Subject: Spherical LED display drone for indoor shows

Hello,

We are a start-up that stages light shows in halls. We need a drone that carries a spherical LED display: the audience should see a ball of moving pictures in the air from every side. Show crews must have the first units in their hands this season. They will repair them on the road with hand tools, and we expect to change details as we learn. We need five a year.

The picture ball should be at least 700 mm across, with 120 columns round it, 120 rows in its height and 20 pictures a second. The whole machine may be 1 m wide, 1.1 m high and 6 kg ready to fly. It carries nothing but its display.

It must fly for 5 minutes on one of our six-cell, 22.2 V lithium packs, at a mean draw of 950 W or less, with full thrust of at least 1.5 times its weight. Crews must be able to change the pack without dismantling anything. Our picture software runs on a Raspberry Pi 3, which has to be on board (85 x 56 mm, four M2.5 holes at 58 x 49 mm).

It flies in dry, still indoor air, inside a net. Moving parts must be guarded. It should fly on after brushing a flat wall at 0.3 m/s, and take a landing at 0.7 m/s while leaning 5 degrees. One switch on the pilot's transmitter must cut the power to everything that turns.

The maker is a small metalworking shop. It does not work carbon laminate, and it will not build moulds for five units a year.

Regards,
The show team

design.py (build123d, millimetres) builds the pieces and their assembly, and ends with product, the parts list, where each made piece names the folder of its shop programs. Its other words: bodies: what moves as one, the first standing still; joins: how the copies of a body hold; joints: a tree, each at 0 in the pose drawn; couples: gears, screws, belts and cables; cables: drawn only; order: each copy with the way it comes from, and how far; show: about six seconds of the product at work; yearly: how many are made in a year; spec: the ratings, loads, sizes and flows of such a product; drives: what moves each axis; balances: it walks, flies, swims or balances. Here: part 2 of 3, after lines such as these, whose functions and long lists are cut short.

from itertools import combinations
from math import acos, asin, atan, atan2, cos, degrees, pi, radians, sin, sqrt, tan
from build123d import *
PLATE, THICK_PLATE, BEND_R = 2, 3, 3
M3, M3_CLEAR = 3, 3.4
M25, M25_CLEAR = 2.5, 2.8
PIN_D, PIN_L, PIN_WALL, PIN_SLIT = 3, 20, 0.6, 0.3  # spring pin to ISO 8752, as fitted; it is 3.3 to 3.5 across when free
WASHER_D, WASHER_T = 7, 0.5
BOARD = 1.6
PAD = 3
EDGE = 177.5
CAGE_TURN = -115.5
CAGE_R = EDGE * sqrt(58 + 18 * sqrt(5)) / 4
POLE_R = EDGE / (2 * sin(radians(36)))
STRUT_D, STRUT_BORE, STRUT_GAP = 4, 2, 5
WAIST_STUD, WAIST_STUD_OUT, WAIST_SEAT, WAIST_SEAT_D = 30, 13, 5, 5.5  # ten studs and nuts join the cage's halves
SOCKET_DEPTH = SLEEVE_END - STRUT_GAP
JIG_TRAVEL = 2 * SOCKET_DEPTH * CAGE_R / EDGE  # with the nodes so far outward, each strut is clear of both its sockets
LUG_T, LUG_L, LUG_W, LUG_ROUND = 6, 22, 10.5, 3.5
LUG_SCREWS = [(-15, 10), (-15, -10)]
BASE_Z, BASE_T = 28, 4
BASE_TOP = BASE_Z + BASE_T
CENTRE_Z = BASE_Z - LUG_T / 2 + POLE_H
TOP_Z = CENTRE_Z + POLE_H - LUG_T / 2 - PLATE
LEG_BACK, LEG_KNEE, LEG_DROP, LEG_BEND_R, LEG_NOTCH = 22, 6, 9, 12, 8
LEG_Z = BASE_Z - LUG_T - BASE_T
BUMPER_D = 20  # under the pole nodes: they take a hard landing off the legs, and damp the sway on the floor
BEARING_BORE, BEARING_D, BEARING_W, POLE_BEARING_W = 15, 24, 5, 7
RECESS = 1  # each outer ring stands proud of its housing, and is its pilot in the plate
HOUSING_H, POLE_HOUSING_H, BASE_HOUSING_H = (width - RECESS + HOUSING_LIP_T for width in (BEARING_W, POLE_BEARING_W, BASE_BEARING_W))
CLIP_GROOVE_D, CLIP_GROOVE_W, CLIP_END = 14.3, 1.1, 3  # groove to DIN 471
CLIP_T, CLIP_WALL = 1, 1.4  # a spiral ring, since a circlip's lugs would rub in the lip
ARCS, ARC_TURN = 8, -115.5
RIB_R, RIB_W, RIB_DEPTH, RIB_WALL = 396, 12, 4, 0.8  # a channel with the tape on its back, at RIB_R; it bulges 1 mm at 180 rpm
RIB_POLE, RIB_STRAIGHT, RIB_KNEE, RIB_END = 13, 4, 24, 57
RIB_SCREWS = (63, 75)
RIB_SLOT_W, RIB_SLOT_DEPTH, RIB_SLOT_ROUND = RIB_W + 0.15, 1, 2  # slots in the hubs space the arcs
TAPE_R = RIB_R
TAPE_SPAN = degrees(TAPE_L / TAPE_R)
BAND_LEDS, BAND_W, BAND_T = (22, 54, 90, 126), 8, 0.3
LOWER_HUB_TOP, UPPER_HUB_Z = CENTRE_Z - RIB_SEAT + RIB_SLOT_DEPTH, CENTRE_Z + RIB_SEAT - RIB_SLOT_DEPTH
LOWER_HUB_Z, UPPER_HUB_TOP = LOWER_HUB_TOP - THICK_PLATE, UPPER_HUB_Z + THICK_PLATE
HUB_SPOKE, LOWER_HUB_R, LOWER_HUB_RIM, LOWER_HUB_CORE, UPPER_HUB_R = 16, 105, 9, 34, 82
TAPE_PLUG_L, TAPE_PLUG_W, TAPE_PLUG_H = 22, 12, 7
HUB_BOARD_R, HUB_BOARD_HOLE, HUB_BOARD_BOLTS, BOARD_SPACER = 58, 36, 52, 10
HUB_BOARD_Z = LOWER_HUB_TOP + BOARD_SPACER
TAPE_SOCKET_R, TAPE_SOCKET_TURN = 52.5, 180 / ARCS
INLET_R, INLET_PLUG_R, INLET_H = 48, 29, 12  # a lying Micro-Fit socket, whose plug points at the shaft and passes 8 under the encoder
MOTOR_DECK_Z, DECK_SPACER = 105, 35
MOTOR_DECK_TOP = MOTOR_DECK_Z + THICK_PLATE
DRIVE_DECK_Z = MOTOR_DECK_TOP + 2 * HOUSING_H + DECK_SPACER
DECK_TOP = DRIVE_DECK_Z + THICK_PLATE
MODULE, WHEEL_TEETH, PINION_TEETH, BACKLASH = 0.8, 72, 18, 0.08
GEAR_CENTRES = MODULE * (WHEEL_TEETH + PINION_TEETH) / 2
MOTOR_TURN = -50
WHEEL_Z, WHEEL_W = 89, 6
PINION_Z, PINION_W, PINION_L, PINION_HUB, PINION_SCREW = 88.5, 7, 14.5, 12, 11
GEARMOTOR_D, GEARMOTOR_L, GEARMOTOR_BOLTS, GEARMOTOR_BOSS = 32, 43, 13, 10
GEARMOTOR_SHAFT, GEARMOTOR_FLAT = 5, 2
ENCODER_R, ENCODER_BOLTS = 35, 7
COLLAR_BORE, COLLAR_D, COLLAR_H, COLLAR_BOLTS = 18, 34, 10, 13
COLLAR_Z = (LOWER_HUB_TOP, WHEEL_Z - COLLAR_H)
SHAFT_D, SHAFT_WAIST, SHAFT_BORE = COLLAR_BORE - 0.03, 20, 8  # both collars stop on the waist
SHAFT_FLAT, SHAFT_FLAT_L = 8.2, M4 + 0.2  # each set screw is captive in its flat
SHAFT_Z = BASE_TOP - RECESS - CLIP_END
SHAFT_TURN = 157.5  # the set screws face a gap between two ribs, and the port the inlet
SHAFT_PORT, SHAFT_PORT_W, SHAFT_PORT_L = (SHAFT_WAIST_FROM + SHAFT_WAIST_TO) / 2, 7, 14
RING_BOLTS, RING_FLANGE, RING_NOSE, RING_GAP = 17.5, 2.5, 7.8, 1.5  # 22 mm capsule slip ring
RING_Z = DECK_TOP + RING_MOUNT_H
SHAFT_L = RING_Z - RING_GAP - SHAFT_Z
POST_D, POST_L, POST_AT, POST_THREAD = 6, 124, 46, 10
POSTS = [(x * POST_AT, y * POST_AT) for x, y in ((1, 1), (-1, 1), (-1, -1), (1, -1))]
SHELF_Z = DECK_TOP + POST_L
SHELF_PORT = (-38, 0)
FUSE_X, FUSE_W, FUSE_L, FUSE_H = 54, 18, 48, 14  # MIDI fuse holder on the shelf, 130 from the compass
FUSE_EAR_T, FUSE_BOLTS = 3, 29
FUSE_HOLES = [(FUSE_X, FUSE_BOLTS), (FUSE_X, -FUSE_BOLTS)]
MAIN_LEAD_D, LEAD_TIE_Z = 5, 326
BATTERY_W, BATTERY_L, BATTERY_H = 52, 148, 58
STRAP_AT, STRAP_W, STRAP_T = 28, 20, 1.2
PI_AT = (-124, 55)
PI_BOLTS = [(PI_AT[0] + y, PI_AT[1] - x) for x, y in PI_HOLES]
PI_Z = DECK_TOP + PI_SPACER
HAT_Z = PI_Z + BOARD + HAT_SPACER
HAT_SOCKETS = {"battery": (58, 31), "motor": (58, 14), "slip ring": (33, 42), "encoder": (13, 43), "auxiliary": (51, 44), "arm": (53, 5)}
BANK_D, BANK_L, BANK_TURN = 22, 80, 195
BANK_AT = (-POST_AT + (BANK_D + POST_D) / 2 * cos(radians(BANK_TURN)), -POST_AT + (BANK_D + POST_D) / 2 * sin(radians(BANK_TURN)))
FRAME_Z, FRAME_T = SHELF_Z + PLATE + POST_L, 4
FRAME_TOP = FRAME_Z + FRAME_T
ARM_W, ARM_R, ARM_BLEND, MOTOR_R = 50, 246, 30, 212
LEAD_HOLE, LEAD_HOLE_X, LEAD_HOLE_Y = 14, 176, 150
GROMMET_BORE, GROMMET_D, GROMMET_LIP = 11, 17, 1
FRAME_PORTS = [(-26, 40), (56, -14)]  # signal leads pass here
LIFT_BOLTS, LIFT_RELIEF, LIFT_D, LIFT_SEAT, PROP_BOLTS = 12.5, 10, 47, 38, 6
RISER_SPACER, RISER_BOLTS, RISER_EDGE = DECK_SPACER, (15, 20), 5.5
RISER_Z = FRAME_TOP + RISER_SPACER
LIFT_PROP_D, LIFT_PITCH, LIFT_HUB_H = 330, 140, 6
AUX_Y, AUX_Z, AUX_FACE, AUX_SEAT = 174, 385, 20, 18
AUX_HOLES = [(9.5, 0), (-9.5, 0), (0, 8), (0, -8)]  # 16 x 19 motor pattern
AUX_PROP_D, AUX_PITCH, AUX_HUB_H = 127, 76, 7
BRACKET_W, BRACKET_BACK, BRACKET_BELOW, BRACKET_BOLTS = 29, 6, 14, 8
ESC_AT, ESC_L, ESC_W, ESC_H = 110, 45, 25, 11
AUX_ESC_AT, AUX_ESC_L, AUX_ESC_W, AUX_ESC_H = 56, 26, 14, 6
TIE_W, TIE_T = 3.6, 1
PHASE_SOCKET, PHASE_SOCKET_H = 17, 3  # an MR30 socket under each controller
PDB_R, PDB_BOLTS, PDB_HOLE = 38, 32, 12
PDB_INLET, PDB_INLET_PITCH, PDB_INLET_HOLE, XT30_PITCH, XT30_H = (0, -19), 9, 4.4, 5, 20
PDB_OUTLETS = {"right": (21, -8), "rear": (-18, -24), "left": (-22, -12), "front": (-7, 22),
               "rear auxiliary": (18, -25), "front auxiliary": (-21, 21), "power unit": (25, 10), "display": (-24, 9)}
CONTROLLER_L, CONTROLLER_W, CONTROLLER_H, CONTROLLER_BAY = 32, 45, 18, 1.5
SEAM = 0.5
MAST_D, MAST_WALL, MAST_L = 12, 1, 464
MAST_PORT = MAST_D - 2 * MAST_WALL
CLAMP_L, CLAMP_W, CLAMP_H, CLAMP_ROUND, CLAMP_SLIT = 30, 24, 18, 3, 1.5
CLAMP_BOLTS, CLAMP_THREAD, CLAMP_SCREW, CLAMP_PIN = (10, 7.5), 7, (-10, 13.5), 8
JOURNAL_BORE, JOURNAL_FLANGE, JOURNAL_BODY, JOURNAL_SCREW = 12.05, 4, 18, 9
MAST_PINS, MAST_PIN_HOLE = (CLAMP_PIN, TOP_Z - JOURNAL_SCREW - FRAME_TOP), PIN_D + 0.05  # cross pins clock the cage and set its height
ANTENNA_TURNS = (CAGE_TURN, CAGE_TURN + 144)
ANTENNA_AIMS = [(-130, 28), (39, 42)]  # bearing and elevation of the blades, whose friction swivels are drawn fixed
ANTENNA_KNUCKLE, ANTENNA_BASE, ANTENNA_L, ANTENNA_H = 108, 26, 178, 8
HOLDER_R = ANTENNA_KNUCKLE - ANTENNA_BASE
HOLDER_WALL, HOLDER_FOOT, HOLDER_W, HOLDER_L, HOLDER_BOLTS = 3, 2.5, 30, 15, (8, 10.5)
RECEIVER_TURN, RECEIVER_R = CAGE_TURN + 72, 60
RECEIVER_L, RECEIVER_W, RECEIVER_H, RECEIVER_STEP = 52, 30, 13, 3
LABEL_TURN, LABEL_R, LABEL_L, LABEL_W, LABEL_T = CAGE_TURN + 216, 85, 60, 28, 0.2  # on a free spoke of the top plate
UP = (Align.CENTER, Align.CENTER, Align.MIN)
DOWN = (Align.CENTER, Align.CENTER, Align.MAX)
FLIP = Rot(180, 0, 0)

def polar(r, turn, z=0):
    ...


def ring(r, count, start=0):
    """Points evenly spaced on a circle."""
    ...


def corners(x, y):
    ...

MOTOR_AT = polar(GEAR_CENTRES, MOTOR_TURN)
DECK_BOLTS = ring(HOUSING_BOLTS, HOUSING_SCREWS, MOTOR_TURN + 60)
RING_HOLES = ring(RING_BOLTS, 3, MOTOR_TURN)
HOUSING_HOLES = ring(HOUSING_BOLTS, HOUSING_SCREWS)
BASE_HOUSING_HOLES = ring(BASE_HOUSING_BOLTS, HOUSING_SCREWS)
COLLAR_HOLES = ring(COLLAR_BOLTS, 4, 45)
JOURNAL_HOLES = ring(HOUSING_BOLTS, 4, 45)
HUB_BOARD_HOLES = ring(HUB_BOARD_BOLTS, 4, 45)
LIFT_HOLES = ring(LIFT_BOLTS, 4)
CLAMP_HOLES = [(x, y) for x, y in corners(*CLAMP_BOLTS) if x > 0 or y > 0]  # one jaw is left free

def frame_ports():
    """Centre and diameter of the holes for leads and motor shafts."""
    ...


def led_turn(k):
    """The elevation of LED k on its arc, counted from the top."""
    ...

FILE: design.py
def make_battery_end():
    with BuildPart() as end:
        with BuildSketch(Plane.XZ), Locations((0, 24)):
            RectangleRounded(34, 36, 13)
        extrude(amount=-1)
    return end.part


def loop(inside, thickness, width):
    """A strap or tie drawn tight round a section that lies in the xz plane."""
    with BuildPart() as strap:
        with BuildSketch(Plane.XZ):
            add(inside)
            offset(amount=thickness)
            add(inside, mode=Mode.SUBTRACT)
        extrude(amount=width / 2, both=True)
    return strap.part


def make_battery_strap():
    with BuildSketch() as inside:
        with Locations((0, -PAD - PLATE)):
            Rectangle(BATTERY_W, BATTERY_H + PAD + PLATE, align=(Align.CENTER, Align.MIN))
        fillet(inside.vertices().group_by(Axis.Y)[-1], 5)
    return loop(inside.sketch, STRAP_T, STRAP_W)


def make_arm_tie():
    with BuildSketch() as inside:
        Polygon((ARM_W / 2, 0), (ARM_W / 2, FRAME_T), (-ARM_W / 2, FRAME_T), (-ARM_W / 2, 0), (-ESC_W / 2, -ESC_H), (ESC_W / 2, -ESC_H), align=None)
    return loop(inside.sketch, TIE_T, TIE_W)


def make_post_tie(d):
    """Round the power bank or a pair of leads, at the origin, and the post beside it on +x."""
    big, small = d / 2, POST_D / 2
    lean = degrees(acos((big - small) / (big + small)))
    post = Vector(big + small, 0)
    with BuildSketch() as inside:
        with BuildLine():
            ThreePointArc(polar(big, lean), (-big, 0), polar(big, -lean))
            Line(polar(big, -lean), post + polar(small, -lean))
            ThreePointArc(post + polar(small, -lean), post + polar(small, 0), post + polar(small, lean))
            Line(post + polar(small, lean), polar(big, lean))
        make_face()
    return loop(inside.sketch, TIE_T, TIE_W)


def unit(length, width, height, corner):
    """A cased or sleeved electronic unit that stands on z = 0."""
    with BuildPart() as case:
        with BuildSketch():
            RectangleRounded(length, width, corner)
        extrude(amount=height)
        chamfer(case.edges().group_by(Axis.Z)[-1], min(corner / 2, 1))
    return case.part


def lidded_unit(length, width, height, corner, seam):
    """A case with the seam of its lid at that height."""
    with BuildPart() as case:
        add(unit(length, width, height, corner))
        with BuildSketch(Plane.XY.offset(seam)):
            RectangleRounded(length + SEAM, width + SEAM, corner)
            RectangleRounded(length - SEAM, width - SEAM, corner, mode=Mode.SUBTRACT)
        extrude(amount=SEAM, mode=Mode.SUBTRACT)
    return case.part


def make_flight_controller():
    """Its sockets lie in a bay at each end."""
    with BuildPart() as case:
        add(lidded_unit(CONTROLLER_L, CONTROLLER_W, CONTROLLER_H, 2, 1.5))
        with Locations((0, 0, CONTROLLER_H / 2)), GridLocations(0, CONTROLLER_W, 1, 2):
            Box(CONTROLLER_L - 6, 2 * CONTROLLER_BAY, CONTROLLER_H - 5, mode=Mode.SUBTRACT)
    return case.part


def make_status_lamp():
    """Its lens lies sunk in the top."""
    with BuildPart() as lamp:
        add(lidded_unit(27, 27, 8, 3, 2))
        with BuildSketch(Plane.XY.offset(8)):
            RectangleRounded(19, 19, 2)
        extrude(amount=-1, mode=Mode.SUBTRACT)
    return lamp.part


def make_receiver():
    """The case steps up to its block of sockets on +x; its lamp is in the side."""
    with BuildPart() as case:
        add(lidded_unit(RECEIVER_L, RECEIVER_W, RECEIVER_H, 2, 3))
        with Locations((-RECEIVER_L / 8, 0, RECEIVER_H - RECEIVER_STEP)):
            Box(RECEIVER_L, RECEIVER_W, RECEIVER_STEP, align=(Align.MAX, Align.CENTER, Align.MIN), mode=Mode.SUBTRACT)
        with Locations((RECEIVER_L / 2, 0, 8)):
            Box(6, RECEIVER_W - 6, 6, mode=Mode.SUBTRACT)
        with Locations((6, -RECEIVER_W / 2, 6.5)):
            Sphere(1.5, rotation=(90, 0, 0))
    return case.part


def make_compass():
    with BuildPart() as puck:
        Cylinder(23, 10, align=UP)
        fillet(puck.edges().sort_by(Axis.Z)[-1], 5)
        with Locations((0, 0, 2)):
            Torus(23, SEAM / 2, mode=Mode.SUBTRACT)
    return puck.part


def make_lift_controller():
    with BuildPart() as controller:
        add(unit(ESC_L, ESC_W, ESC_H, 3))
        with BuildSketch(Plane.XY.offset(ESC_H)), Locations((PHASE_SOCKET, 0)):
            SlotOverall(12, 5, rotation=90)
        extrude(amount=PHASE_SOCKET_H)
    return controller.part


def make_main_fuse():
    with BuildPart() as holder:
        add(unit(FUSE_W, FUSE_L, FUSE_H, 4))
        with BuildSketch():
            SlotCenterToCenter(2 * FUSE_BOLTS, 9, rotation=90)
        extrude(amount=FUSE_EAR_T)
        with GridLocations(0, 2 * FUSE_BOLTS, 1, 2):
            Hole(M3_CLEAR / 2)
    return holder.part


def make_tape_plug():
    """A mated four-way pair along x, with its latch."""
    with BuildPart() as plug:
        Box(TAPE_PLUG_L, TAPE_PLUG_W, TAPE_PLUG_H, align=UP)
        chamfer(plug.edges().filter_by(Axis.X).group_by(Axis.Z)[-1], 1)
        Box(12, 4, TAPE_PLUG_H + 1.5, align=UP)
    return plug.part


def make_balance_plug():
    """A seven-way pair on the pack's balance lead, with its two guide ribs."""
    with BuildPart() as plug:
        Box(20, 10, 6)
        with Locations((0, 0, 3)), GridLocations(15, 0, 2, 1):
            Box(1, 10, 1.6)
    return plug.part


def make_main_plug():
    """A mated XT90 pair along x."""
    with BuildPart() as plug:
        Box(52, 10.5, 19)
        chamfer(plug.edges().filter_by(Axis.X).group_by(Axis.Z)[-1], 3)
        with Locations((0, 5.25, 0), (0, -5.25, 0)):
            Box(1, 1, 20, mode=Mode.SUBTRACT)
            with Locations((13, 0, -1), (-13, 0, -1)):
                Box(14, 1.2, 10, mode=Mode.SUBTRACT)
    return plug.part


def make_antenna_base():
    """Along z from its shoulder, with the bulkhead's thread behind it."""
    with BuildPart() as base:
        Cylinder(5, ANTENNA_BASE - 2, align=UP)
        Cylinder(3, 9, align=DOWN)
        with Locations((0, 0, ANTENNA_BASE)):
            Sphere(5.2, mode=Mode.SUBTRACT)
    return base.part


def make_antenna_blade():
    with BuildPart() as whip:
        with BuildSketch(Plane.XZ):
            with BuildLine():
                neck = polar(5.2, 35)
                ThreePointArc((0, -5.2), polar(5.2, -30), neck)
                Line(neck, (6.5, 14))
                Spline((6.5, 14), (6.5, 60), (5.6, 105), (3.4, 140), (2.6, ANTENNA_L - 2.6))
                RadiusArc((2.6, ANTENNA_L - 2.6), (0, ANTENNA_L), -2.6)
                Line((0, ANTENNA_L), (0, -5.2))
            make_face()
        revolve(axis=Axis.Z)
    return whip.part


def make_warning_label():
    with BuildPart() as label:
        with BuildSketch():
            RectangleRounded(LABEL_L, LABEL_W, 2)
        extrude(amount=LABEL_T)
    return label.part


# ======== Bought: standard parts
def make_bearing_inner(width, shoulder=17.9):
    with BuildPart() as inner:
        Cylinder(shoulder / 2, width, align=UP)
        Hole(BEARING_BORE / 2)
    return inner.part


def make_bearing_outer(width, d=BEARING_D, shield=18.3):
    with BuildPart() as outer:
        Cylinder(d / 2, width, align=UP)
        chamfer(outer.edges().filter_by(GeomType.CIRCLE), 0.3)
        Hole(shield / 2)
    return outer.part


def make_retaining_ring():  # its two turns are drawn as one
    with BuildPart() as clip:
        with BuildSketch():
            Circle(CLIP_GROOVE_D / 2 + CLIP_WALL)
            Circle(CLIP_GROOVE_D / 2, mode=Mode.SUBTRACT)
            Rectangle(10, 1, align=(Align.MIN, Align.CENTER), mode=Mode.SUBTRACT)
        extrude(amount=CLIP_T)
    return clip.part


def make_button_screw(d, length):
    head, high, key = {M3: (5.7, 1.65, 2), M25: (4.7, 1.4, 1.5)}[d]
    with BuildPart() as screw:
        with BuildSketch(Plane.XZ):
            with BuildLine():
                Polyline((key * 0.6, high), (0, high), (0, -length), (d * 0.38, -length), (d / 2, d * 0.12 - length), (d / 2, 0), (head / 2, 0), (head / 2, 0.25))
                RadiusArc((head / 2, 0.25), (key * 0.6, high), -head / 2)
            make_face()
        revolve(axis=Axis.Z)
        with BuildSketch(Plane.XY.offset(high)):
            RegularPolygon(key / 2, 6, major_radius=False)
        extrude(amount=-0.6 * high, mode=Mode.SUBTRACT)
    return screw.part


def make_cap_screw(length):
    with BuildPart() as screw:
        Cylinder(5.5 / 2, M3, align=UP)
        Cylinder(M3 / 2, length, align=DOWN)
        with BuildSketch(Plane.XY.offset(M3)):
            RegularPolygon(1.25, 6, major_radius=False)
        extrude(amount=-1.6, mode=Mode.SUBTRACT)
    return screw.part


def make_countersunk_screw(length):
    head = 2.24 * M3
    with BuildPart() as screw:
        Cylinder(M3 / 2, length, align=DOWN)
        Cone(M3 / 2, head / 2, (head - M3) / 2, align=DOWN)
        with BuildSketch():
            RegularPolygon(1, 6, major_radius=False)
        extrude(amount=-1.1, mode=Mode.SUBTRACT)
    return screw.part


def make_stud(d, length):
    with BuildPart() as stud:
        Cylinder(d / 2, length, align=DOWN)
        chamfer(stud.edges().filter_by(GeomType.CIRCLE), 0.12 * d)
    return stud.part


def make_pin():
    with BuildPart() as pin:
        Cylinder(PIN_D / 2, PIN_L, align=UP)
        chamfer(pin.edges().filter_by(GeomType.CIRCLE), 0.3)
        Hole(PIN_D / 2 - PIN_WALL)
        Box(PIN_D, PIN_SLIT, PIN_L, align=(Align.MIN, Align.CENTER, Align.MIN), mode=Mode.SUBTRACT)
    return pin.part


def make_bumper():
    with BuildPart() as bumper:
        Cone(BUMPER_D / 2 - 1, BUMPER_D / 2, LEG_Z, align=UP)
        fillet(bumper.edges().sort_by(Axis.Z)[0], 3)
    return bumper.part


def make_set_screw(d, length):
    with BuildPart() as screw:
        Cylinder(d / 2, length, align=DOWN)
        chamfer(screw.edges().sort_by(Axis.Z)[0], 0.12 * d)
        with BuildSketch():
            RegularPolygon(d / 4, 6, major_radius=False)
        extrude(amount=-d / 2, mode=Mode.SUBTRACT)
    return screw.part


def make_washer():
    with BuildPart() as washer:
        Cylinder(WASHER_D / 2, WASHER_T, align=UP)
        Hole(3.2 / 2)
    return washer.part


def make_nut(d, flats, high, collar=0):
    with BuildPart() as nut:
        with BuildSketch():
            RegularPolygon(flats / 2, 6, major_radius=False)
        extrude(amount=high)
        if collar:
            Cylinder(0.47 * flats, collar, align=UP)
        Hole(d / 2)
    return nut.part


def make_grommet(plate):
    with BuildPart() as grommet:
        with Locations((0, 0, -GROMMET_LIP), (0, 0, plate)):
            Cylinder(GROMMET_D / 2, GROMMET_LIP, align=UP)
        Cylinder(LEAD_HOLE / 2, plate, align=UP)
        Hole(GROMMET_BORE / 2)
        for end in (0, -1):
            fillet(grommet.edges().group_by(Axis.Z)[end], 0.7)
    return grommet.part


def make_mast_bush():
    """An open bush at each end of the mast, for the receiver's lead."""
    with BuildPart() as bush:
        Cylinder(MAST_D / 2, 1.5, align=UP)
        Cylinder(MAST_PORT / 2, 6, align=DOWN)
        Hole(3.5)
        fillet(bush.edges().group_by(Axis.Z)[-1], 0.7)
    return bush.part


def make_port_liner():
    with BuildPart() as liner:
        with BuildSketch(Plane.YZ.offset(SHAFT_BORE / 2 - 1)):
            SlotOverall(SHAFT_PORT_L, SHAFT_PORT_W, rotation=90)
            SlotOverall(SHAFT_PORT_L - 2, SHAFT_PORT_W - 2, rotation=90, mode=Mode.SUBTRACT)
        extrude(amount=(SHAFT_WAIST - SHAFT_BORE) / 2 + 1.5)
    return liner.part


def make_spacer(d, length, stud=0):
    """A hexagon spacer, tapped at both ends or with a stud below."""
    with BuildPart() as spacer:
        with BuildSketch():
            RegularPolygon({M3: 5.5, M25: 4.5}[d] / 2, 6, major_radius=False)
        extrude(amount=length)
        with Locations((0, 0, length)):
            Cylinder(d / 2, length - 3 if stud else length, align=DOWN, mode=Mode.SUBTRACT)
        if stud:
            Cylinder(d / 2, stud, align=DOWN)
    return spacer.part


# ======== Where each copy stands, what moves together, and the order of assembly
PLACES, BODIES, JOINS = {}, {}, []
ABOVE, BELOW = (0, 0, 1), (0, 0, -1)


def place(piece, *spots, body="airframe"):
    """Adds copies of a piece, and gives their names."""
    known = PLACES.setdefault(piece, [])
    names = [f"{piece}-{len(known) + k + 1}" for k in range(len(spots))]
    known += spots
    BODIES.setdefault(body, []).extend(names)
    return names


def put(names, way=ABOVE, travel=20):
    return {"put": names, "from": [round(v, 6) for v in way], "travel": travel}


def group(name, steps, way=ABOVE, travel=20):
    """Built aside, then put in as one."""
    return [{"group": name, "steps": steps}, put(["@" + name], way, travel)]


def join(names, other, how):
    JOINS.extend([name, other[0], how] for name in names)


def tape_on(names, other):
    join(names, other, "glue")  # self-adhesive, or on double-sided tape, and can be peeled off


def axis_of(spot):
    return Plane(spot).z_dir


def on(spot, points, z=0):
    return [spot * Pos(x, y, z) for x, y in points]


def screws(kind, spots, body="airframe"):
    """The step that drives screws; each spot is a head's seat, with z out of the work."""
    return put(place(kind, *spots, body=body), axis_of(spots[0]), int(kind.rpartition("x")[2]) + 2)


def under(spots):
    return [spot * FLIP for spot in spots]


def bolts(kind, spots, grip, body="airframe", clear=1):
    """The steps for screws with locknuts behind the grip, which come from so far clear of the tips."""
    nuts = under([spot * Pos(0, 0, -grip) for spot in spots])
    return [screws(kind, spots, body), put(place("Locknut M3", *nuts, body=body), axis_of(nuts[0]), int(kind.rpartition("x")[2]) - grip + clear)]


def radial(spot, r, z):
    """A place on the x side of a spot, with z pointing outward."""
    return spot * Pos(r, 0, z) * Rot(0, 90, 0)


def bearing(spot, outer_body, inner_body, kind="Bearing", cup_kind="Bearing housing", travel=10):
    """A housing with its bearing, whose open side lies on the spot. Gives the inner ring, and the name and steps of the group."""
    cup, sunk = place(cup_kind, spot, body=outer_body), spot * Pos(0, 0, -RECESS)
    outer, inner = place(f"{kind} outer ring", sunk, body=outer_body), place(f"{kind} inner ring", sunk, body=inner_body)
    return inner, (cup[0].lower(), [{"put": cup}, put(outer + inner, -axis_of(spot), travel)])


def cross_pin(z, boss):
    """The step that drives a pin along y through the mast and the boss round it."""
    pin = place("Cross pin", Pos(0, PIN_L / 2, FRAME_TOP + z) * Rot(90, 0, 0))
    join(pin, boss, "press")
    return put(pin, (0, 1, 0), PIN_L + 4)


def retaining_ring(spot, shaft, way, travel, body):
    clip = place("Retaining ring", spot, body=body)
    join(clip, shaft, "snap")  # it is spiralled into its groove
    return put(clip, way, travel)


WORLD = Location()
BODIES["airframe"] = []

# ---- Shaft, lower hub and gear wheel
ROTOR = Rot(0, 0, ARC_TURN)
SHAFT = ROTOR * Rot(0, 0, SHAFT_TURN)
shaft = place("Drive shaft", SHAFT * Pos(0, 0, SHAFT_Z), body="display")
collars = place("Hub collar", *[SHAFT * Pos(0, 0, z) for z in COLLAR_Z], body="display")
collar_screws = [screws("Set screw M4x8", [radial(SHAFT, SHAFT_FLAT + 8, z + COLLAR_H / 2)], "display") for z in COLLAR_Z]
wheel = place("Gear wheel", SHAFT * Pos(0, 0, WHEEL_Z), body="display")
port_liner = place("Port liner", SHAFT * Pos(0, 0, SHAFT_Z + SHAFT_PORT), body="display")
join(port_liner, shaft, "glue")
BASE = Rot(0, 0, CAGE_TURN + 36)
lower_ring, lower_housing = bearing(BASE * Pos(0, 0, BASE_TOP), "airframe", "display", "Base bearing", "Base housing", 16)
join(lower_ring, shaft, "press")
lower_hub = place("Lower hub", ROTOR * Pos(0, 0, LOWER_HUB_Z), body="display")
ARC_TURNS = [ARC_TURN + 360 * k / ARCS for k in range(ARCS)]
TAPE_PLUG = Rot(0, 0, TAPE_SOCKET_TURN) * Pos(LOWER_HUB_R - LOWER_HUB_RIM / 2, 0, LOWER_HUB_TOP)
tape_plugs = place("Tape plug", *[Rot(0, 0, turn) * TAPE_PLUG for turn in ARC_TURNS], body="display")
tape_on(tape_plugs, lower_hub)
core = [
    {"put": shaft},
    put(collars[:1], BELOW, 40), collar_screws[0],
    put(lower_hub, BELOW, 30),
    screws("Screw M3x10", under(on(SHAFT, COLLAR_HOLES, LOWER_HUB_Z)), "display"),
    *group(*lower_housing, BELOW, 21),  # pressed on by its inner ring, while the shaft's top can stand on the anvil
    retaining_ring(ROTOR * Pos(0, 0, BASE_TOP - RECESS - CLIP_T), shaft, BELOW, 12, "display"),
    put(tape_plugs, ABOVE, 130),
    put(place("Spacer M3x10", *on(ROTOR, HUB_BOARD_HOLES, LOWER_HUB_TOP), body="display")),
    screws("Screw M3x8", under(on(ROTOR, HUB_BOARD_HOLES, LOWER_HUB_Z)), "display"),
    put(place("Hub board", ROTOR * Pos(0, 0, HUB_BOARD_Z), body="display"), ABOVE, 125),
    screws("Screw M3x6", on(ROTOR, HUB_BOARD_HOLES, HUB_BOARD_Z + BOARD), "display"),
    put(port_liner, polar(1, ARC_TURN + SHAFT_TURN), 9),
    put(collars[1:], ABOVE, 100), collar_screws[1],
    put(wheel, ABOVE, 90),
    put(place("Washer M3", *on(SHAFT, COLLAR_HOLES, WHEEL_Z + WHEEL_W), body="display")),
    screws("Screw M3x12", on(SHAFT, COLLAR_HOLES, WHEEL_Z + WHEEL_W + WASHER_T), "display"),
]

# ---- Motor deck
DECK = Rot(0, 0, MOTOR_TURN)
motor_face = DECK * Pos(GEAR_CENTRES, 0, MOTOR_DECK_TOP)
MESH = 180 + 180 / PINION_TEETH + (MOTOR_TURN - ARC_TURN - SHAFT_TURN) % (360 / WHEEL_TEETH) * WHEEL_TEETH / PINION_TEETH
pinion_spot = DECK * Pos(GEAR_CENTRES, 0, PINION_Z) * Rot(0, 0, MESH - 180)
gearmotor = place("Gearmotor case", motor_face) + place("Gearmotor shaft", motor_face * Rot(0, 0, MESH - 180), body="pinion")
pinion = place("Pinion", pinion_spot, body="pinion")
deck_ring, deck_housing = bearing(DECK * Pos(0, 0, MOTOR_DECK_TOP) * Rot(0, 0, 60), "airframe", "display")
join(deck_ring, shaft, "press")
core += group("motor deck", [
    {"put": place("Motor deck", DECK * Pos(0, 0, MOTOR_DECK_Z))},
    *group(*deck_housing, ABOVE, 12),
    put(place("Spacer M3x35", *on(WORLD, DECK_BOLTS, MOTOR_DECK_TOP + HOUSING_H))),
    screws("Screw M3x16", under(on(WORLD, DECK_BOLTS, MOTOR_DECK_Z))),
    put(gearmotor, ABOVE, 70),
    screws("Screw M3x8", under(on(motor_face, ring(GEARMOTOR_BOLTS, 2, 90), -THICK_PLATE))),
    put(pinion, BELOW),
    screws("Set screw M3x4", [radial(pinion_spot, GEARMOTOR_FLAT + 4, PINION_SCREW)], "pinion"),
], ABOVE, 90)
core += [
    retaining_ring(ROTOR * Pos(0, 0, MOTOR_DECK_TOP - RECESS + BEARING_W), shaft, ABOVE, 70, "display"),
    put(place("Encoder", DECK * Rot(0, 0, 180) * Pos(ENCODER_R, 0, MOTOR_DECK_Z)), polar(1, MOTOR_TURN + 180), 50),
    screws("Screw M3x8", on(DECK, [(-ENCODER_R, ENCODER_BOLTS), (-ENCODER_R, -ENCODER_BOLTS)], MOTOR_DECK_TOP)),
]

# ---- Drive deck with slip ring and computer
PI = Pos(*PI_AT, 0) * Rot(0, 0, -90)
drive_deck = place("Drive deck", Pos(0, 0, DRIVE_DECK_Z))
lower_posts = place("Post", *on(WORLD, POSTS, DECK_TOP))
neck_ring, neck_housing = bearing(DECK * Pos(0, 0, DRIVE_DECK_Z) * Rot(0, 0, 60) * FLIP, "airframe", "display")
join(neck_ring, shaft, "glue")  # a retaining compound of low strength, which lets go under a puller
core += group(*neck_housing, ABOVE, 35)
core += group("drive deck", [
    {"put": drive_deck},
    put(place("Ring mount", *on(WORLD, RING_HOLES, DECK_TOP))),
    screws("Countersunk screw M3x8", under(on(WORLD, RING_HOLES, DRIVE_DECK_Z))),
    put(place("Spacer M2.5x15", *on(WORLD, PI_BOLTS, DECK_TOP))),
    screws("Screw M2.5x8", under(on(WORLD, PI_BOLTS, DRIVE_DECK_Z))),
    put(lower_posts),
    screws("Screw M3x10", under(on(WORLD, POSTS, DRIVE_DECK_Z))),
], ABOVE, 30)
slip_ring = place("Slip ring case", DECK * Pos(0, 0, RING_Z)) + place("Slip ring rotor", Pos(0, 0, RING_Z), body="display")
coupling = place("Coupling sleeve", Pos(0, 0, SHAFT_Z + SHAFT_L), body="display")
join(shaft + slip_ring[1:], coupling, "press")
bank_spot = Pos(*BANK_AT, DECK_TOP) * Rot(0, 0, BANK_TURN - 180)
bank = place("Power bank", bank_spot)
post_ties = place("Post tie", *[bank_spot * Pos(0, 0, z) * Rot(90, 0, 0) for z in (20, 60)])
join(post_ties, bank, "tie")
join(post_ties, lower_posts[2:], "tie")
core += [
    screws("Screw M3x16", on(WORLD, DECK_BOLTS, DECK_TOP)),
    put(coupling, ABOVE, 120),
    put(slip_ring, ABOVE, 120),  # its leads, with their contacts on, are drawn out of the port and click into the plug, which releases them again
    screws("Screw M3x8", on(WORLD, RING_HOLES, RING_Z + RING_FLANGE)),
    put(place("Computer", PI * Pos(0, 0, PI_Z))),
    put(place("Stud spacer", *on(WORLD, PI_BOLTS, PI_Z + BOARD))),
    put(place("Driver board", PI * Pos(0, 0, HAT_Z))),
    screws("Screw M2.5x6", on(WORLD, PI_BOLTS, HAT_Z + BOARD)),
    put(bank, ABOVE, 140),
    {"put": post_ties, "in_place": "tied"},
]

# ---- Battery shelf
SHELF_TOP = SHELF_Z + PLATE
BATTERY_Z = SHELF_TOP + PAD
shelf = place("Battery shelf", Pos(0, 0, SHELF_Z))
battery_pad = place("Battery pad", Pos(0, 0, SHELF_TOP))
monitor = place("Battery monitor", Pos(-60, 8, SHELF_TOP))
tape_on(battery_pad + monitor, shelf)
upper_posts = place("Post", *on(WORLD, POSTS, SHELF_TOP))
LEAD_X = POST_AT + POST_D / 2 + MAIN_LEAD_D
lead_ties = place("Lead tie", *[Pos(LEAD_X, y, LEAD_TIE_Z) * Rot(0, 0, 180) * Rot(90, 0, 0) for y in (POST_AT, -POST_AT)])  # they take the plug's pull
join(lead_ties[:1], upper_posts[:1], "tie")
join(lead_ties[1:], upper_posts[3:], "tie")
core += [
    screws("Stud M3x16", on(WORLD, POSTS, SHELF_Z + PLATE / 2 + 8)),
    *group("shelf", [
        {"put": shelf},
        put(place("Shelf grommet", Pos(*SHELF_PORT, SHELF_Z)), ABOVE, 6),
        put(place("Main fuse", Pos(FUSE_X, 0, SHELF_TOP))),
        *bolts("Screw M3x10", on(WORLD, FUSE_HOLES, SHELF_TOP + FUSE_EAR_T), FUSE_EAR_T + PLATE),
    ]),
    put(upper_posts),
    put(battery_pad + monitor, ABOVE, 130),
    {"put": lead_ties, "in_place": "tied"},
]

# ---- Frame with its motors: name, azimuth of the arm, hand of the propeller, angle of its blades
LIFTS = [("right", 0, -1, 8), ("rear", 90, 1, 58), ("left", 180, -1, -40), ("front", 270, 1, -19)]
frame = place("Frame", Pos(0, 0, FRAME_Z))
mast = place("Mast", Pos(0, 0, FRAME_TOP))
mast_clamp = place("Mast clamp", Pos(0, 0, FRAME_TOP))
join(mast, mast_clamp, "clamp")
PDB_Z = FRAME_Z - BOARD_SPACER - BOARD
PDB = Pos(0, 0, PDB_Z + BOARD) * FLIP
mast_bushes = place("Mast bush", Pos(0, 0, FRAME_Z) * FLIP, Pos(0, 0, FRAME_TOP + MAST_L))
join(mast_bushes, mast, "glue")
aircraft = [
    {"put": frame},
    put(place("Frame grommet", *[Pos(*at, FRAME_Z) for at, d in frame_ports() if d == LEAD_HOLE]), ABOVE, 8),
    *group("mast", [
        {"put": mast_clamp},
        put(mast, ABOVE, 25),
        cross_pin(MAST_PINS[0], mast_clamp),
        screws("Cap screw M3x20", [Pos(CLAMP_SCREW[0], -CLAMP_W / 2, FRAME_TOP + CLAMP_SCREW[1]) * Rot(90, 0, 0)]),
    ]),
    screws("Screw M3x10", under(on(WORLD, CLAMP_HOLES, FRAME_Z))),
    put(mast_bushes[:1], BELOW, 10),
    put(place("Spacer M3x10", *on(WORLD, ring(PDB_BOLTS, 4), FRAME_Z - BOARD_SPACER)), BELOW),
    screws("Screw M3x8", on(WORLD, ring(PDB_BOLTS, 4), FRAME_TOP)),
    put(place("Distribution board", PDB), BELOW),
    screws("Screw M3x6", under(on(WORLD, ring(PDB_BOLTS, 4), PDB_Z))),
]
JOINTS, DRIVES, propellers = [], [], []
for side, turn, hand, angle in LIFTS:
    body, arm, raised = f"{side} rotor", Rot(0, 0, turn), hand > 0
    seat = Pos(polar(MOTOR_R, turn, RISER_Z + PLATE if raised else FRAME_TOP))
    spun = seat * Rot(0, 0, angle)
    stator = place("Lift motor base", seat) + place("Lift motor winding", seat)
    bell = place("Lift motor cap", spun, body=body) + place("Lift motor bell", spun, body=body) + place("Red adapter" if raised else "Green adapter", spun, body=body)
    if raised:
        aircraft += group(f"{side} riser", [
            {"put": place("Motor riser", seat * Pos(0, 0, -PLATE))},
            put(place("Spacer M3x35", *on(seat, corners(*RISER_BOLTS), -PLATE - RISER_SPACER)), BELOW),
            screws("Screw M3x8", on(seat, corners(*RISER_BOLTS))),
            put(stator + bell),
            screws("Screw M3x6", under(on(seat, LIFT_HOLES, -PLATE))),
        ])
        aircraft += [screws("Screw M3x10", under(on(seat, corners(*RISER_BOLTS), -PLATE - RISER_SPACER - FRAME_T)))]
    else:
        aircraft += [put(stator + bell), screws("Screw M3x8", under(on(seat, LIFT_HOLES, -FRAME_T)))]
    controller = place("Lift controller", arm * Pos(ESC_AT, 0, FRAME_Z) * FLIP)
    tie = place("Arm tie", arm * Pos(ESC_AT, 0, FRAME_Z) * Rot(0, 0, 90))
    tape_on(controller, frame)
    join(tie, frame, "tie")
    aircraft += [put(controller, BELOW), {"put": tie, "in_place": "tied"}]
    propellers += [
        put(place("Propeller CCW" if raised else "Propeller CW", spun * Pos(0, 0, LIFT_SEAT), body=body), ABOVE, 15),
        screws("Screw M3x12", on(spun, ring(PROP_BOLTS, 2), LIFT_SEAT + LIFT_HUB_H), body),
    ]
    JOINTS.append({"name": f"lift {side}", "type": "hinge", "on": "airframe", "moves": body, "at": list(seat.position), "axis": [0, 0, hand]})
    DRIVES.append({"joint": f"lift {side}", "by": [stator[0], bell[0]], "rated": 0.4, "peak": 0.55, "speed": 7800 * 6})

for side, turn, angle in (("front", 0, 86), ("rear", 180, 92)):
    body, arm = f"{side} auxiliary rotor", Rot(0, 0, turn) * Pos(0, -AUX_Y, 0)
    seat = arm * Pos(AUX_FACE, 0, AUX_Z) * Plane.YZ.location
    spun = seat * Rot(0, 0, angle)
    motor = place("Auxiliary motor base", seat) + place("Auxiliary motor bell", spun, body=body)
    controller = place("Auxiliary controller", Rot(0, 0, turn) * Pos(0, -AUX_ESC_AT, FRAME_Z) * FLIP)
    tape_on(controller, frame)
    aircraft += group(f"{side} auxiliary motor", [
        {"put": place("Auxiliary bracket", arm * Pos(AUX_FACE - PLATE - BEND_R, 0, FRAME_Z - PLATE))},
        put(motor, axis_of(seat)),
        screws("Screw M3x6", under(on(seat, AUX_HOLES, -PLATE))),
    ], BELOW)
    aircraft += [
        *bolts("Screw M3x12", on(arm, ring(BRACKET_BOLTS, 2, 90), FRAME_TOP), FRAME_T + PLATE),
        put(controller, BELOW),
        put(place("Auxiliary propeller", spun * Pos(0, 0, AUX_SEAT), body=body), axis_of(seat)),
        put(place("Locknut M5", spun * Pos(0, 0, AUX_SEAT + AUX_HUB_H), body=body), axis_of(seat), 10),
    ]
    JOINTS.append({"name": f"auxiliary {side}", "type": "hinge", "on": "airframe", "moves": body, "at": list(seat.position), "axis": list(axis_of(seat))})
    DRIVES.append({"joint": f"auxiliary {side}", "by": motor, "rated": 0.03, "peak": 0.06, "speed": 15000 * 6})

power_unit = place("Power unit", Pos(58, 16, FRAME_Z) * FLIP)
tape_on(power_unit, frame)
core += group("aircraft", aircraft + [put(power_unit, BELOW)], ABOVE, 100)
core += [screws("Screw M3x10", on(WORLD, POSTS, FRAME_TOP))]

# ---- Flight electronics on their pads
for piece, spot in (("Flight controller", Rot(0, 0, 45) * Pos(43, 0, 0)), ("Compass", Pos(21, -38, 0)), ("Status lamp", Pos(-53, 6, 0))):
    pad, item = place("Damping pad", spot * Pos(0, 0, FRAME_TOP)), place(piece, spot * Pos(0, 0, FRAME_TOP + PAD))
    tape_on(frame + item, pad)
    core += [put(pad), put(item)]
core += propellers

# ---- Upper hub on its journal
TOP = Rot(0, 0, CAGE_TURN)
journal_spot = Pos(0, 0, TOP_Z) * FLIP

journal = place("Mast journal", journal_spot)
upper_ring, upper_housing = bearing(ROTOR * Pos(0, 0, UPPER_HUB_Z) * FLIP, "display", "airframe", "Pole bearing", "Pole housing")
join(upper_ring, journal, "press")
core += group("upper pole", [
    {"put": place("Upper hub", ROTOR * Pos(0, 0, UPPER_HUB_TOP) * FLIP, body="display")},
    *group(*upper_housing, BELOW, 12),
    screws("Screw M3x10", on(ROTOR, HOUSING_HOLES, UPPER_HUB_TOP), "display"),
    put(journal, ABOVE, 18),
    retaining_ring(Pos(0, 0, UPPER_HUB_Z + RECESS - POLE_BEARING_W - CLIP_T), journal, BELOW, 12, "airframe"),
], ABOVE, 70)
core += [cross_pin(MAST_PINS[1], journal)]
core += [screws("Set screw M3x4", [radial(journal_spot * Rot(0, 0, turn), MAST_D / 2 + 4, JOURNAL_SCREW)]) for turn in (0, 180)]

# ---- LED arcs, in opposite pairs
for k in (0, 4, 2, 6, 1, 5, 3, 7):
    arc = Rot(0, 0, ARC_TURNS[k])
    centre = arc * Pos(0, 0, CENTRE_Z)
    rib, tape = place("Rib", centre, body="display"), place("LED tape", centre, body="display")
    bands = place("Tape band", *[centre * Rot(0, -led_turn(n) - degrees(BAND_W / TAPE_R) / 2, 0) for n in BAND_LEDS], body="display")
    tape_on(tape + bands, rib)
    core += group(f"arc {k + 1}", [{"put": rib}, put(tape, polar(1, ARC_TURNS[k]), 30), {"put": bands, "in_place": "wound"}], polar(1, ARC_TURNS[k]), 350)
    grip = THICK_PLATE - RIB_SLOT_DEPTH + RIB_WALL
    core += bolts("Screw M3x8", under(on(arc, [(r, 0) for r in RIB_SCREWS], LOWER_HUB_Z)), grip, "display", 25)
    core += bolts("Screw M3x8", on(arc, [(r, 0) for r in RIB_SCREWS], UPPER_HUB_TOP), grip, "display")

# ---- Cage: the nodes lie at the thirds of an icosahedron's edges
ICOSA_R = 3 * EDGE * sin(radians(72))
ICOSA = [Vector(0, 0, -ICOSA_R)]
ICOSA += [polar(ICOSA_R * sin(atan(2)), CAGE_TURN + 72 * k + 36 * (way < 0), way * ICOSA_R * cos(atan(2))) for way in (-1, 1) for k in range(5)]
ICOSA += [Vector(0, 0, ICOSA_R)]
CENTRE = Vector(0, 0, CENTRE_Z)
NODES = {(i, j): (a * 2 + b) / 3 + CENTRE for i, a in enumerate(ICOSA) for j, b in enumerate(ICOSA) if abs((a - b).length - 3 * EDGE) < 1}
fitted = {}


def node_spot(key):
    """z points out of the cage, x along the edge between two hexagons."""
    at, way = NODES[key], NODES[key[::-1]] - NODES[key]
    out = (ICOSA[key[0]] if key[0] in (0, 11) else at - CENTRE).normalized()
    return Plane(at, x_dir=way - out * way.dot(out), z_dir=out).location


def outward(at, reach):
    return [round(v, 2) for v in (at - CENTRE).normalized() * reach]


def strut_between(a, b):
    way = (NODES[b] - NODES[a]).normalized()
    return place("Strut", Plane(NODES[a] + way * STRUT_GAP, z_dir=way).location), way


def cage_half(keys, way):
    """The nodes stand on a jig, each drawn outward on its pin; the struts are laid between them, and all are pushed home together in slow epoxy."""
    for key in keys:
        fitted[key] = place("Pole node" if key[0] in (0, 11) else "Waist node" if key in WAIST else "Node", node_spot(key))
    struts = []
    for a, b in combinations(keys, 2):
        if abs((NODES[a] - NODES[b]).length - EDGE) < 1:
            struts += strut_between(a, b)[0]
            join(fitted[a] + fitted[b], struts[-1:], "glue")
    spread = {fitted[key][0]: outward(NODES[key], JIG_TRAVEL) for key in keys}
    return [{"put": list(spread)}, {**put(struts, way, CAGE_R), "aside": spread}]


LEVELS = sorted(NODES, key=lambda key: round(NODES[key].Z))
WAIST = LEVELS[30:40]

# The lower half, with the legs and the ten struts that cross the waist
ORDER = [*cage_half(LEVELS[:30], ABOVE), put(place("Base plate", BASE * Pos(0, 0, BASE_Z)))]
for k in range(5):
    corner = BASE * Rot(0, 0, 72 * k) * Pos(POLE_R, 0, 0)
    leg, bumper = place("Leg", corner * Pos(LEG_KNEE, 0, LEG_Z)), place("Bumper", corner * Pos(LEG_KNEE - BUMPER_D / 2, 0, 0))
    tape_on(bumper, leg)
    ORDER += [put(leg, BELOW), *bolts("Screw M3x20", under(on(corner, LUG_SCREWS, LEG_Z)), LUG_T + 2 * BASE_T), put(bumper, BELOW)]
sprung, waist_nuts = {}, []
for key in WAIST:
    strut, way = strut_between(key[::-1], key)
    along = Plane(NODES[key], z_dir=way).location
    stud = place("Stud M2x30", along * Pos(0, 0, WAIST_STUD_OUT - STRUT_GAP))
    join(fitted[key[::-1]] + stud, strut, "glue")
    ORDER += [put(strut, way), put(stud, way)]
    sprung |= dict.fromkeys(strut + stud, outward((NODES[key] + NODES[key[::-1]]) / 2, SOCKET_DEPTH))
    waist_nuts += [put(place("Locknut M2", along * Pos(0, 0, WAIST_SEAT)), way, 5)]

# The core stands on the base plate. The upper half goes over it while the waist struts are sprung outward, and comes off again by ten nuts and four screws
ORDER += [*group("core", core, ABOVE, 500), screws("Screw M3x10", under(on(BASE, BASE_HOUSING_HOLES, BASE_Z)))]
top_plate = place("Top plate", TOP * Pos(0, 0, TOP_Z))
upper_half = [*cage_half(LEVELS[30:], BELOW), put(top_plate, BELOW)]
for k in range(5):
    upper_half += bolts("Screw M3x14", on(TOP * Rot(0, 0, 72 * k) * Pos(POLE_R, 0, 0), LUG_SCREWS, TOP_Z + PLATE + LUG_T), LUG_T + PLATE)
built, lowered = group("upper half", upper_half, ABOVE, 400)
ORDER += [built, {**lowered, "aside": sprung}, *waist_nuts, screws("Screw M3x6", on(WORLD, JOURNAL_HOLES, TOP_Z + PLATE))]

# ---- Radio on the top plate
TOP_FACE = TOP_Z + PLATE
receiver_spot = Rot(0, 0, RECEIVER_TURN) * Pos(RECEIVER_R, 0, TOP_FACE)
receiver = place("Receiver", receiver_spot)
warning_label = place("Warning label", Rot(0, 0, LABEL_TURN) * Pos(LABEL_R, 0, TOP_FACE))
tape_on(receiver + warning_label, top_plate)
ORDER += [put(receiver + mast_bushes[1:]), put(warning_label)]
for turn, (bearing_angle, elevation) in zip(ANTENNA_TURNS, ANTENNA_AIMS):
    foot = Rot(0, 0, turn) * Pos(HOLDER_R, 0, TOP_FACE)
    aim = polar(cos(radians(elevation)), bearing_angle, sin(radians(elevation)))
    antenna = place("Antenna base", radial(foot, 0, ANTENNA_H)) + place("Antenna blade", Plane(polar(ANTENNA_KNUCKLE, turn, TOP_FACE + ANTENNA_H), z_dir=aim).location)
    ORDER += [
        put(place("Antenna holder", foot)),
        *bolts("Screw M3x10", on(foot * Pos(HOLDER_BOLTS[0], 0, 0), ring(HOLDER_BOLTS[1], 2, 90), HOLDER_FOOT), HOLDER_FOOT + PLATE),
        put(antenna, polar(1, turn), 12),
        put(place("Antenna nut", radial(foot, -HOLDER_WALL, ANTENNA_H) * FLIP), polar(-1, turn), 8),
    ]

# ---- Battery, last of all
battery = place("Battery", Pos(0, 0, BATTERY_Z)) + place("Battery end", Pos(0, -BATTERY_L / 2, BATTERY_Z))
straps = place("Battery strap", *on(WORLD, ring(STRAP_AT, 2, 90), BATTERY_Z))
join(battery[1:], battery, "glue")  # the pack's own wrap, held by its shrink sleeve
join(straps, battery, "tie")  # drawn tight through the shelf and closed by hook and loop
PLUG, BALANCE_AT = Pos(24, -100, 295) * Rot(0, -32, 0), Vector(-27, -81, 295)
ORDER += [
    {"put": battery, "path": [[0, 0, 2], [0, -170, 0]]},  # it is first passed in through the cage and between two ribs
    {"put": straps, "in_place": "threaded"},
    put(place("Main plug", PLUG), (0, -1, 0)),
    put(place("Balance plug", Pos(BALANCE_AT)), (0, -1, 0), 8),
]

# ======== Electrics
# 22.2 V, 43 A in hover and 109 A for the seconds of a full-throttle climb: battery, XT90 plug (the main disconnect; 90 A, 120 A in bursts),
#   80 A fuse (it holds 120 A for 90 s, and opens before plug or board is harmed), distribution board. From its XT30 outlets:
#   four 40 A controllers, each with three phases to its lift motor (23 A at most) and a signal lead from the flight controller;
#   behind 8 A fuses, two 12 A controllers, each with three phases to its auxiliary motor (6 A at most) and a signal lead from the driver board;
#   behind a 2 A fuse, the power unit; and behind an 8 A fuse, the display branch to the driver board.
# Each supply runs twisted with its return, so that the compass sees little of the current.
# The pack has no cut-out, which would drop the aircraft, and is charged outside it. The monitor on its balance lead warns of a low
#   or hot cell, and the flight controller lands when the power unit reads 21 V.
# 5 V, 1 A: power unit to flight controller, and from it by multi-core leads to compass, status lamp and receiver.
# Radio kill stops the lift rotors and drops the arming line; gates on the driver board then cut the gearmotor and the auxiliary rotors.
# 22.2 V, 4.9 A behind a 6.3 A fuse on the driver board: the bridge for the gearmotor (1.5 A at most), and 3.4 A through the slip ring.
# 3.3 V, 50 mA from a switching module: the driver board's gates and line driver, and the encoder. The computer stops the gearmotor when the encoder's pulses stop.
# 5 V, 1 A: power bank to the computer.
# 5 V, 4 x 5 A: the hub board's converters, two tapes each. The computer holds a tape to 1.5 A, and each has a 2 A fuse.
# Slip ring: three ways each for plus and minus, one for the clock, four for data and one for their return. Each data line feeds two tapes
#   at 3.9 MHz: up one, across the upper hub and down the next.
# Signal, sensor and tape leads are multi-core cables, each drawn as one strand that runs straight through the place of its plug
CABLES = []
BLACK_LEAD, RED_LEAD, BLUE_LEAD = "black rubber", "#c8281e rubber", "#2743c8 rubber"


def cable(d, finish, *points, at=WORLD, body="airframe"):
    """A lead through points that are given in the frame at."""
    points = [(at * Pos(p)).position for p in points]
    legs = [(b - a).normalized() for a, b in zip(points, points[1:])]
    ways = [legs[0], *[(a + b).normalized() for a, b in zip(legs, legs[1:])], legs[-1]]
    CABLES.append({"d": d, "finish": finish, "through": [[body, [round(v, 2) for v in p], [round(v, 3) for v in w]] for p, w in zip(points, ways)]})


def twisted_pair(d, start, points, end):
    """A red and a black lead, twisted along the points. Start and end each give the red and the black lead's own points, in their order."""
    (first, heading, side), (last, arriving, closing) = [
        ((Vector(red[k]) + black[k]) / 2, (Vector(red[b]) - red[a]).normalized(), Vector(red[k]) - black[k])
        for (red, black), k, a, b in ((start, -1, -2, -1), (end, 0, 0, 1))]
    path = Edge.make_spline([first, *map(Vector, points), last], [heading, arriving])
    steps, stations = round(path.length / (3 * d)), []
    for k in range(1, steps + 1):
        way = path % (k / steps)
        side = (side - way * side.dot(way)).normalized()
        stations.append((path @ (k / steps), way, side))
    left = degrees(atan2(side.cross(closing).dot(way), side.dot(closing)))
    twist = left + 360 * round((75 * steps - left) / 360)
    for finish, sign, before, after in zip((RED_LEAD, BLACK_LEAD), (1, -1), start, end):
        wound = [at + side.rotate(Axis((0, 0, 0), way), twist * (k + 1) / steps) * (sign * d / 2) for k, (at, way, side) in enumerate(stations[:-1])]
        cable(d, finish, *before, *wound, *after)


def ends(spot, gap, *reaches):
    """The points of a red and a black lead that lie a gap apart along a spot's x, at these places along its z."""
    return [[(spot * Pos(side * gap / 2, 0, z)).position for z in reaches] for side in (1, -1)]


def outlet(name):
    """Where a pair leaves the distribution board, through its plug."""
    return ends(PDB * Pos(*PDB_OUTLETS[name], BOARD), XT30_PITCH, 0, XT30_H)


def hat_socket(name, along=0, across=0):
    """The last two points of a lead that plugs into the driver board."""
    x, y = HAT_SOCKETS[name]
    return [(PI * Pos(x + along, y + across, HAT_Z + BOARD + lift)).position for lift in (20, 0)]


def controller_port(along, side, out):
    """The last two points of a lead that plugs into a side of the flight controller."""
    return [(Rot(0, 0, 45) * Pos(along, side * (CONTROLLER_W / 2 + reach), FRAME_TOP + PAD + out)).position for reach in (7, -CONTROLLER_BAY)]


ESC_IN, ESC_Z = ESC_AT - ESC_L / 2, FRAME_Z - ESC_H / 2
(PORT_A, PORT_B), LOW = [Vector(x, y, FRAME_Z + FRAME_T / 2) for x, y in FRAME_PORTS], Vector(0, 0, 9)

# Battery to plug, and plug through the fuse to the distribution board
for finish, side in ((RED_LEAD, 1), (BLACK_LEAD, -1)):
    low = [(PLUG * Pos(-x, 0, 4.5 * side)).position for x in (38, 26)]
    cable(MAIN_LEAD_D, finish, (-16 - 3 * side, -BATTERY_L / 2, 335), (-19 - 3 * side, -86, 328), (-33 - 3 * side, -97, 304), (-40, -101 - 3 * side, 281 + 2 * side), (-26, -100 - 2 * side, 268 + 4 * side), *low)
fuse_end = lambda y: [(FUSE_X, y, SHELF_TOP + FUSE_H - 5), (FUSE_X, y, SHELF_TOP + FUSE_H + MAIN_LEAD_D / 2)]  # the return lies on the holder's cover
fuse_in, fuse_out = [list(zip(*map(fuse_end, ys))) for ys in ((-FUSE_L / 2 - 3, -FUSE_L / 2), (FUSE_L / 2, FUSE_L / 2 + 3))]
twisted_pair(MAIN_LEAD_D, ends(PLUG * Rot(0, 90, 0), -9, 26, 30), [(60, -90, 336), (69, -61, 353), (LEAD_X, -POST_AT, LEAD_TIE_Z), (LEAD_X, -POST_AT - 1, LEAD_TIE_Z - 7)], fuse_in)
twisted_pair(MAIN_LEAD_D, fuse_out, [(LEAD_X, 42, 312), (LEAD_X, POST_AT, LEAD_TIE_Z), (48, 37, 354), (28, 29, 357), (6, 22, 366)], ends(PDB * Pos(*PDB_INLET, BOARD), PDB_INLET_PITCH, 8, 0))
return_lead = CABLES[-3]  # it is one piece, from the plug past the fuse to the board
return_lead["through"] += CABLES.pop()["through"]
cable(3, RED_LEAD, (6, -BATTERY_L / 2, 291), (3, -82, 289), (-7, -84, 292), BALANCE_AT + (14, 0, 0), BALANCE_AT + (10, 0, 0))
cable(3, BLACK_LEAD, BALANCE_AT - (10, 0, 0), BALANCE_AT - (16, 0, 0), (-58, -71, 295), (-62, -50, 296), (-60, -22, 297), (-60, -10, 297))

# Lift motors: supply, phases and signal
SUPPLY_WAYS = {"right": [(44, 0, 365), (64, -6, 380)], "rear": [(-15, 54, 362), (-13, 67, 382)], "left": [(-46, 14, 363), (-57, 14, 379)], "front": [(-5, -50, 365), (-2, -62, 383)]}
for side, turn, hand, angle in LIFTS:
    arm = Rot(0, 0, turn)
    twisted_pair(3, outlet(side), SUPPLY_WAYS[side], ends(arm * Pos(ESC_IN, -7, ESC_Z) * Plane.YZ.location, 3.5, -3, 0))
    socket_x, socket_z = ESC_AT + PHASE_SOCKET, FRAME_Z - ESC_H - PHASE_SOCKET_H
    for y in (-3, 0, 3):
        if hand < 0:
            way = [(MOTOR_R - 21, y, FRAME_TOP + 4), (183, y, 416), (LEAD_HOLE_X, y, 409), (173, y, 394), (160, y, 378 + y / 2), (138, y, 375)]
        else:
            way = [(MOTOR_R - 21, y, RISER_Z + PLATE + 4), (180, y, 452), (157, y, 434), (LEAD_HOLE_Y, y, 412), (LEAD_HOLE_Y, y, 386), (138, y, 375)]
        cable(2.4, BLACK_LEAD, *way, (socket_x, y, socket_z - 8), (socket_x, y, socket_z), at=arm)
for turn, way, port, shift, along, side in ((0, [(78, -3, 401), (67, -9, 396)], PORT_B, (2, 2, 0), 52, -1), (270, [(10, -78, 396), (16, -62, 388), (34, -48, 388), (48, -24, 394)], PORT_B, (-2, -2, 0), 46, -1),
                                            (90, [(-10, 78, 398), (-22, 54, 397)], PORT_A, (2, 2, 0), 52, 1), (180, [(-76, -2, 402), (-50, 22, 398)], PORT_A, (-2, 0, 0), 46, 1)):
    port += shift
    cable(1.6, BLACK_LEAD, (Rot(0, 0, turn) * Pos(ESC_IN, 0 if turn % 180 == 0 else 7, ESC_Z)).position, *way, port - LOW, port, port + LOW, *controller_port(along, side, 11))

# Auxiliary motors: supply, phases and signal
aux_z = FRAME_Z - AUX_ESC_H / 2
for side, turn, way in (("front", 0, [(-25, -37, 366), (-28, -50, 388)]), ("rear", 180, [(25, 43, 367), (30, 55, 386)])):
    arm = Rot(0, 0, turn)
    twisted_pair(1.8, outlet(f"{side} auxiliary"), way, ends(arm * Pos(-AUX_ESC_L / 2, -AUX_ESC_AT, aux_z) * Plane.YZ.location, 2, -1, 0))
    for k in (-1, 0, 1):
        lane = -AUX_ESC_AT + 1.6 * k
        cable(1.4, BLACK_LEAD, (AUX_FACE + 2.2, 13 - AUX_Y, AUX_Z + 1.6 * k), (22, -140, 385 + 1.6 * k), (24 + 1.6 * k, -100, 392), (26 + 1.6 * k, -70, 403), (19, lane - 1, aux_z), (AUX_ESC_L / 2, lane, aux_z), at=arm)
for side in (-1, 1):
    x, y, edge = SHELF_PORT[0] + 3.5, SHELF_PORT[1] + 2 * side, AUX_ESC_AT - AUX_ESC_W / 2
    cable(1.6, BLACK_LEAD, (-9, edge * side, aux_z), (-13, (edge - 5) * side, 403), (-27, 34 * side, 385), (x, 8 * side, 345), (x, y, 295), (x, y, 272), (-55, 4 + side, 238), *hat_socket("auxiliary", 2.5 * side))

# Flight electronics and radio
twisted_pair(1.8, outlet("power unit"), [(28, 4, 364), (38, 17, 391)], ends(Pos(49, 16, 394) * Plane.YZ.location, 4, -2, 0))
cable(2, BLACK_LEAD, (58, 2, 392), (58, -6, 392), PORT_B + (2, -2, -9), PORT_B + (2, -2, 0), PORT_B + (1, 0, 11), *controller_port(38, -1, 14))
cable(2, BLACK_LEAD, (31, -17.3, 418), (37, -9, 419), *controller_port(32, -1, 5))
cable(2, BLACK_LEAD, (-39.5, 12, 419), (-30, 14, 419), (-14, 36, 420), *controller_port(32, 1, 5))
mast_top = FRAME_TOP + MAST_L
cable(2, BLACK_LEAD, polar(RECEIVER_R - RECEIVER_L / 2, RECEIVER_TURN, TOP_FACE + 7), polar(24, RECEIVER_TURN, TOP_FACE + 12), polar(14, RECEIVER_TURN, mast_top + 1), polar(6, RECEIVER_TURN, mast_top + 6), (0, 0, mast_top - 2),
      *[(x, 0, FRAME_TOP + z + dz) for z in reversed(MAST_PINS) for x, dz in ((2.8, 8), (2.8, 0), (2.2, -8))], (0, 0, PDB_Z), (-7, 8, 383), (-24, 34, 384), PORT_A + (-1, 3, -9), PORT_A + (-1, 3, 0), PORT_A + (0, 3, 10), *controller_port(39, 1, 14))
for turn, side in zip(ANTENNA_TURNS, (-1, 1)):
    height = TOP_FACE + ANTENNA_H
    cable(1.4, BLACK_LEAD, (receiver_spot * Pos(-18, RECEIVER_W / 2 * side, 6)).position, (receiver_spot * Pos(-20, 24 * side, 7)).position, polar(44, turn - 10 * side, height), polar(56, turn, height), polar(HOLDER_R - 9, turn, height))

# Display: supply, gearmotor, arming line, encoder, computer and slip ring
port_x, port_y = SHELF_PORT[0] - 1.5, SHELF_PORT[1]
twisted_pair(2.4, outlet("display"), [(-33, -6, 356), (port_x, port_y, 325), (port_x, port_y, 292), (port_x, port_y, 274), (-62, -2, 242)], [hat_socket("battery", 0, side * XT30_PITCH / 2) for side in (1, -1)])
for side in (1, -1):
    cable(1.6, BLUE_LEAD if side > 0 else BLACK_LEAD, MOTOR_AT + polar(15.4, MOTOR_TURN + 8 * side, 145), (48, -50, 143), (72, -42, 128 + 5 * side), (66, -22, 128), (43, -17 + side, 143), (39, -16 + side, 165),
          (22, -30, 205 + side), (-30, -24, 226 + side), (-88, -8, 222), *hat_socket("motor", 0, 1.25 * side))
arm_port, arm_drop = PORT_A + (1, -3, 0), (SHELF_PORT[0], SHELF_PORT[1] + 4.3)
cable(1.6, BLACK_LEAD, *reversed(controller_port(46, 1, 4)), arm_port + LOW, arm_port, arm_port - LOW, (-36, 18, 350), (*arm_drop, 298), (*arm_drop, 272), (-64, 6, 250), (-108, 3, 228), *hat_socket("arm"))
cable(2.4, BLACK_LEAD, polar(ENCODER_R + 5, MOTOR_TURN + 180, 93), polar(50, MOTOR_TURN + 180, 96), polar(54, 142, 120), polar(44, 157, 148), polar(44, 157, 166), (-52, 28, 204), (-70, 39, 217), *hat_socket("encoder"))
cable(3.5, BLACK_LEAD, (*BANK_AT, DECK_TOP - 12), (BANK_AT[0] - 4, BANK_AT[1], DECK_TOP - 21), (-80, -46, 133), (-112, -34, 143), (-132, -12, 162), (-130, 20, 175), (PI * Pos(21.5, -5, PI_Z + BOARD + 2.5)).position)
cable(5, BLACK_LEAD, (0, 0, RING_Z + 31), (0, 0, 224), (-14, 4, 246), (-50, 15, 248), (-76, 21, 228), *hat_socket("slip ring"))

# On the rotor: down the shaft to the hub board, out to each tape, and across the upper hub
port_z, board_top = SHAFT_Z + SHAFT_PORT, HUB_BOARD_Z + BOARD
for finish, x, z, pin in ((RED_LEAD, -2, -4, 6), (BLACK_LEAD, 0, -2.2, 1.5), (BLUE_LEAD, 2, -0.5, -4.5)):
    inlet = [(Rot(0, 0, 180 - SHAFT_TURN) * Pos(r, pin, board_top + 4)).position for r in (INLET_PLUG_R, INLET_R + 1)]
    cable(2, finish, (x, 0, RING_Z - 9), (x, 0, port_z + 20), (x, 0, port_z + z + 9), (x + 3, 0, port_z + z + 2.5), (SHAFT_WAIST / 2 + 2, 0, port_z + z), *inlet, at=SHAFT, body="display")
on_arc = lambda r, pole, y: (r * sin(radians(pole)), y, CENTRE_Z + r * cos(radians(pole)))
tape_end = RIB_POLE + TAPE_SPAN
socket = [polar(TAPE_SOCKET_R + out, TAPE_SOCKET_TURN, board_top + lift) for out, lift in ((22, 4), (10, 20), (0, 10), (0, 0))]
plug_end = lambda *reaches: [(TAPE_PLUG * Pos(side * TAPE_PLUG_L / 2, 0, TAPE_PLUG_H / 2)).position for side in reaches]
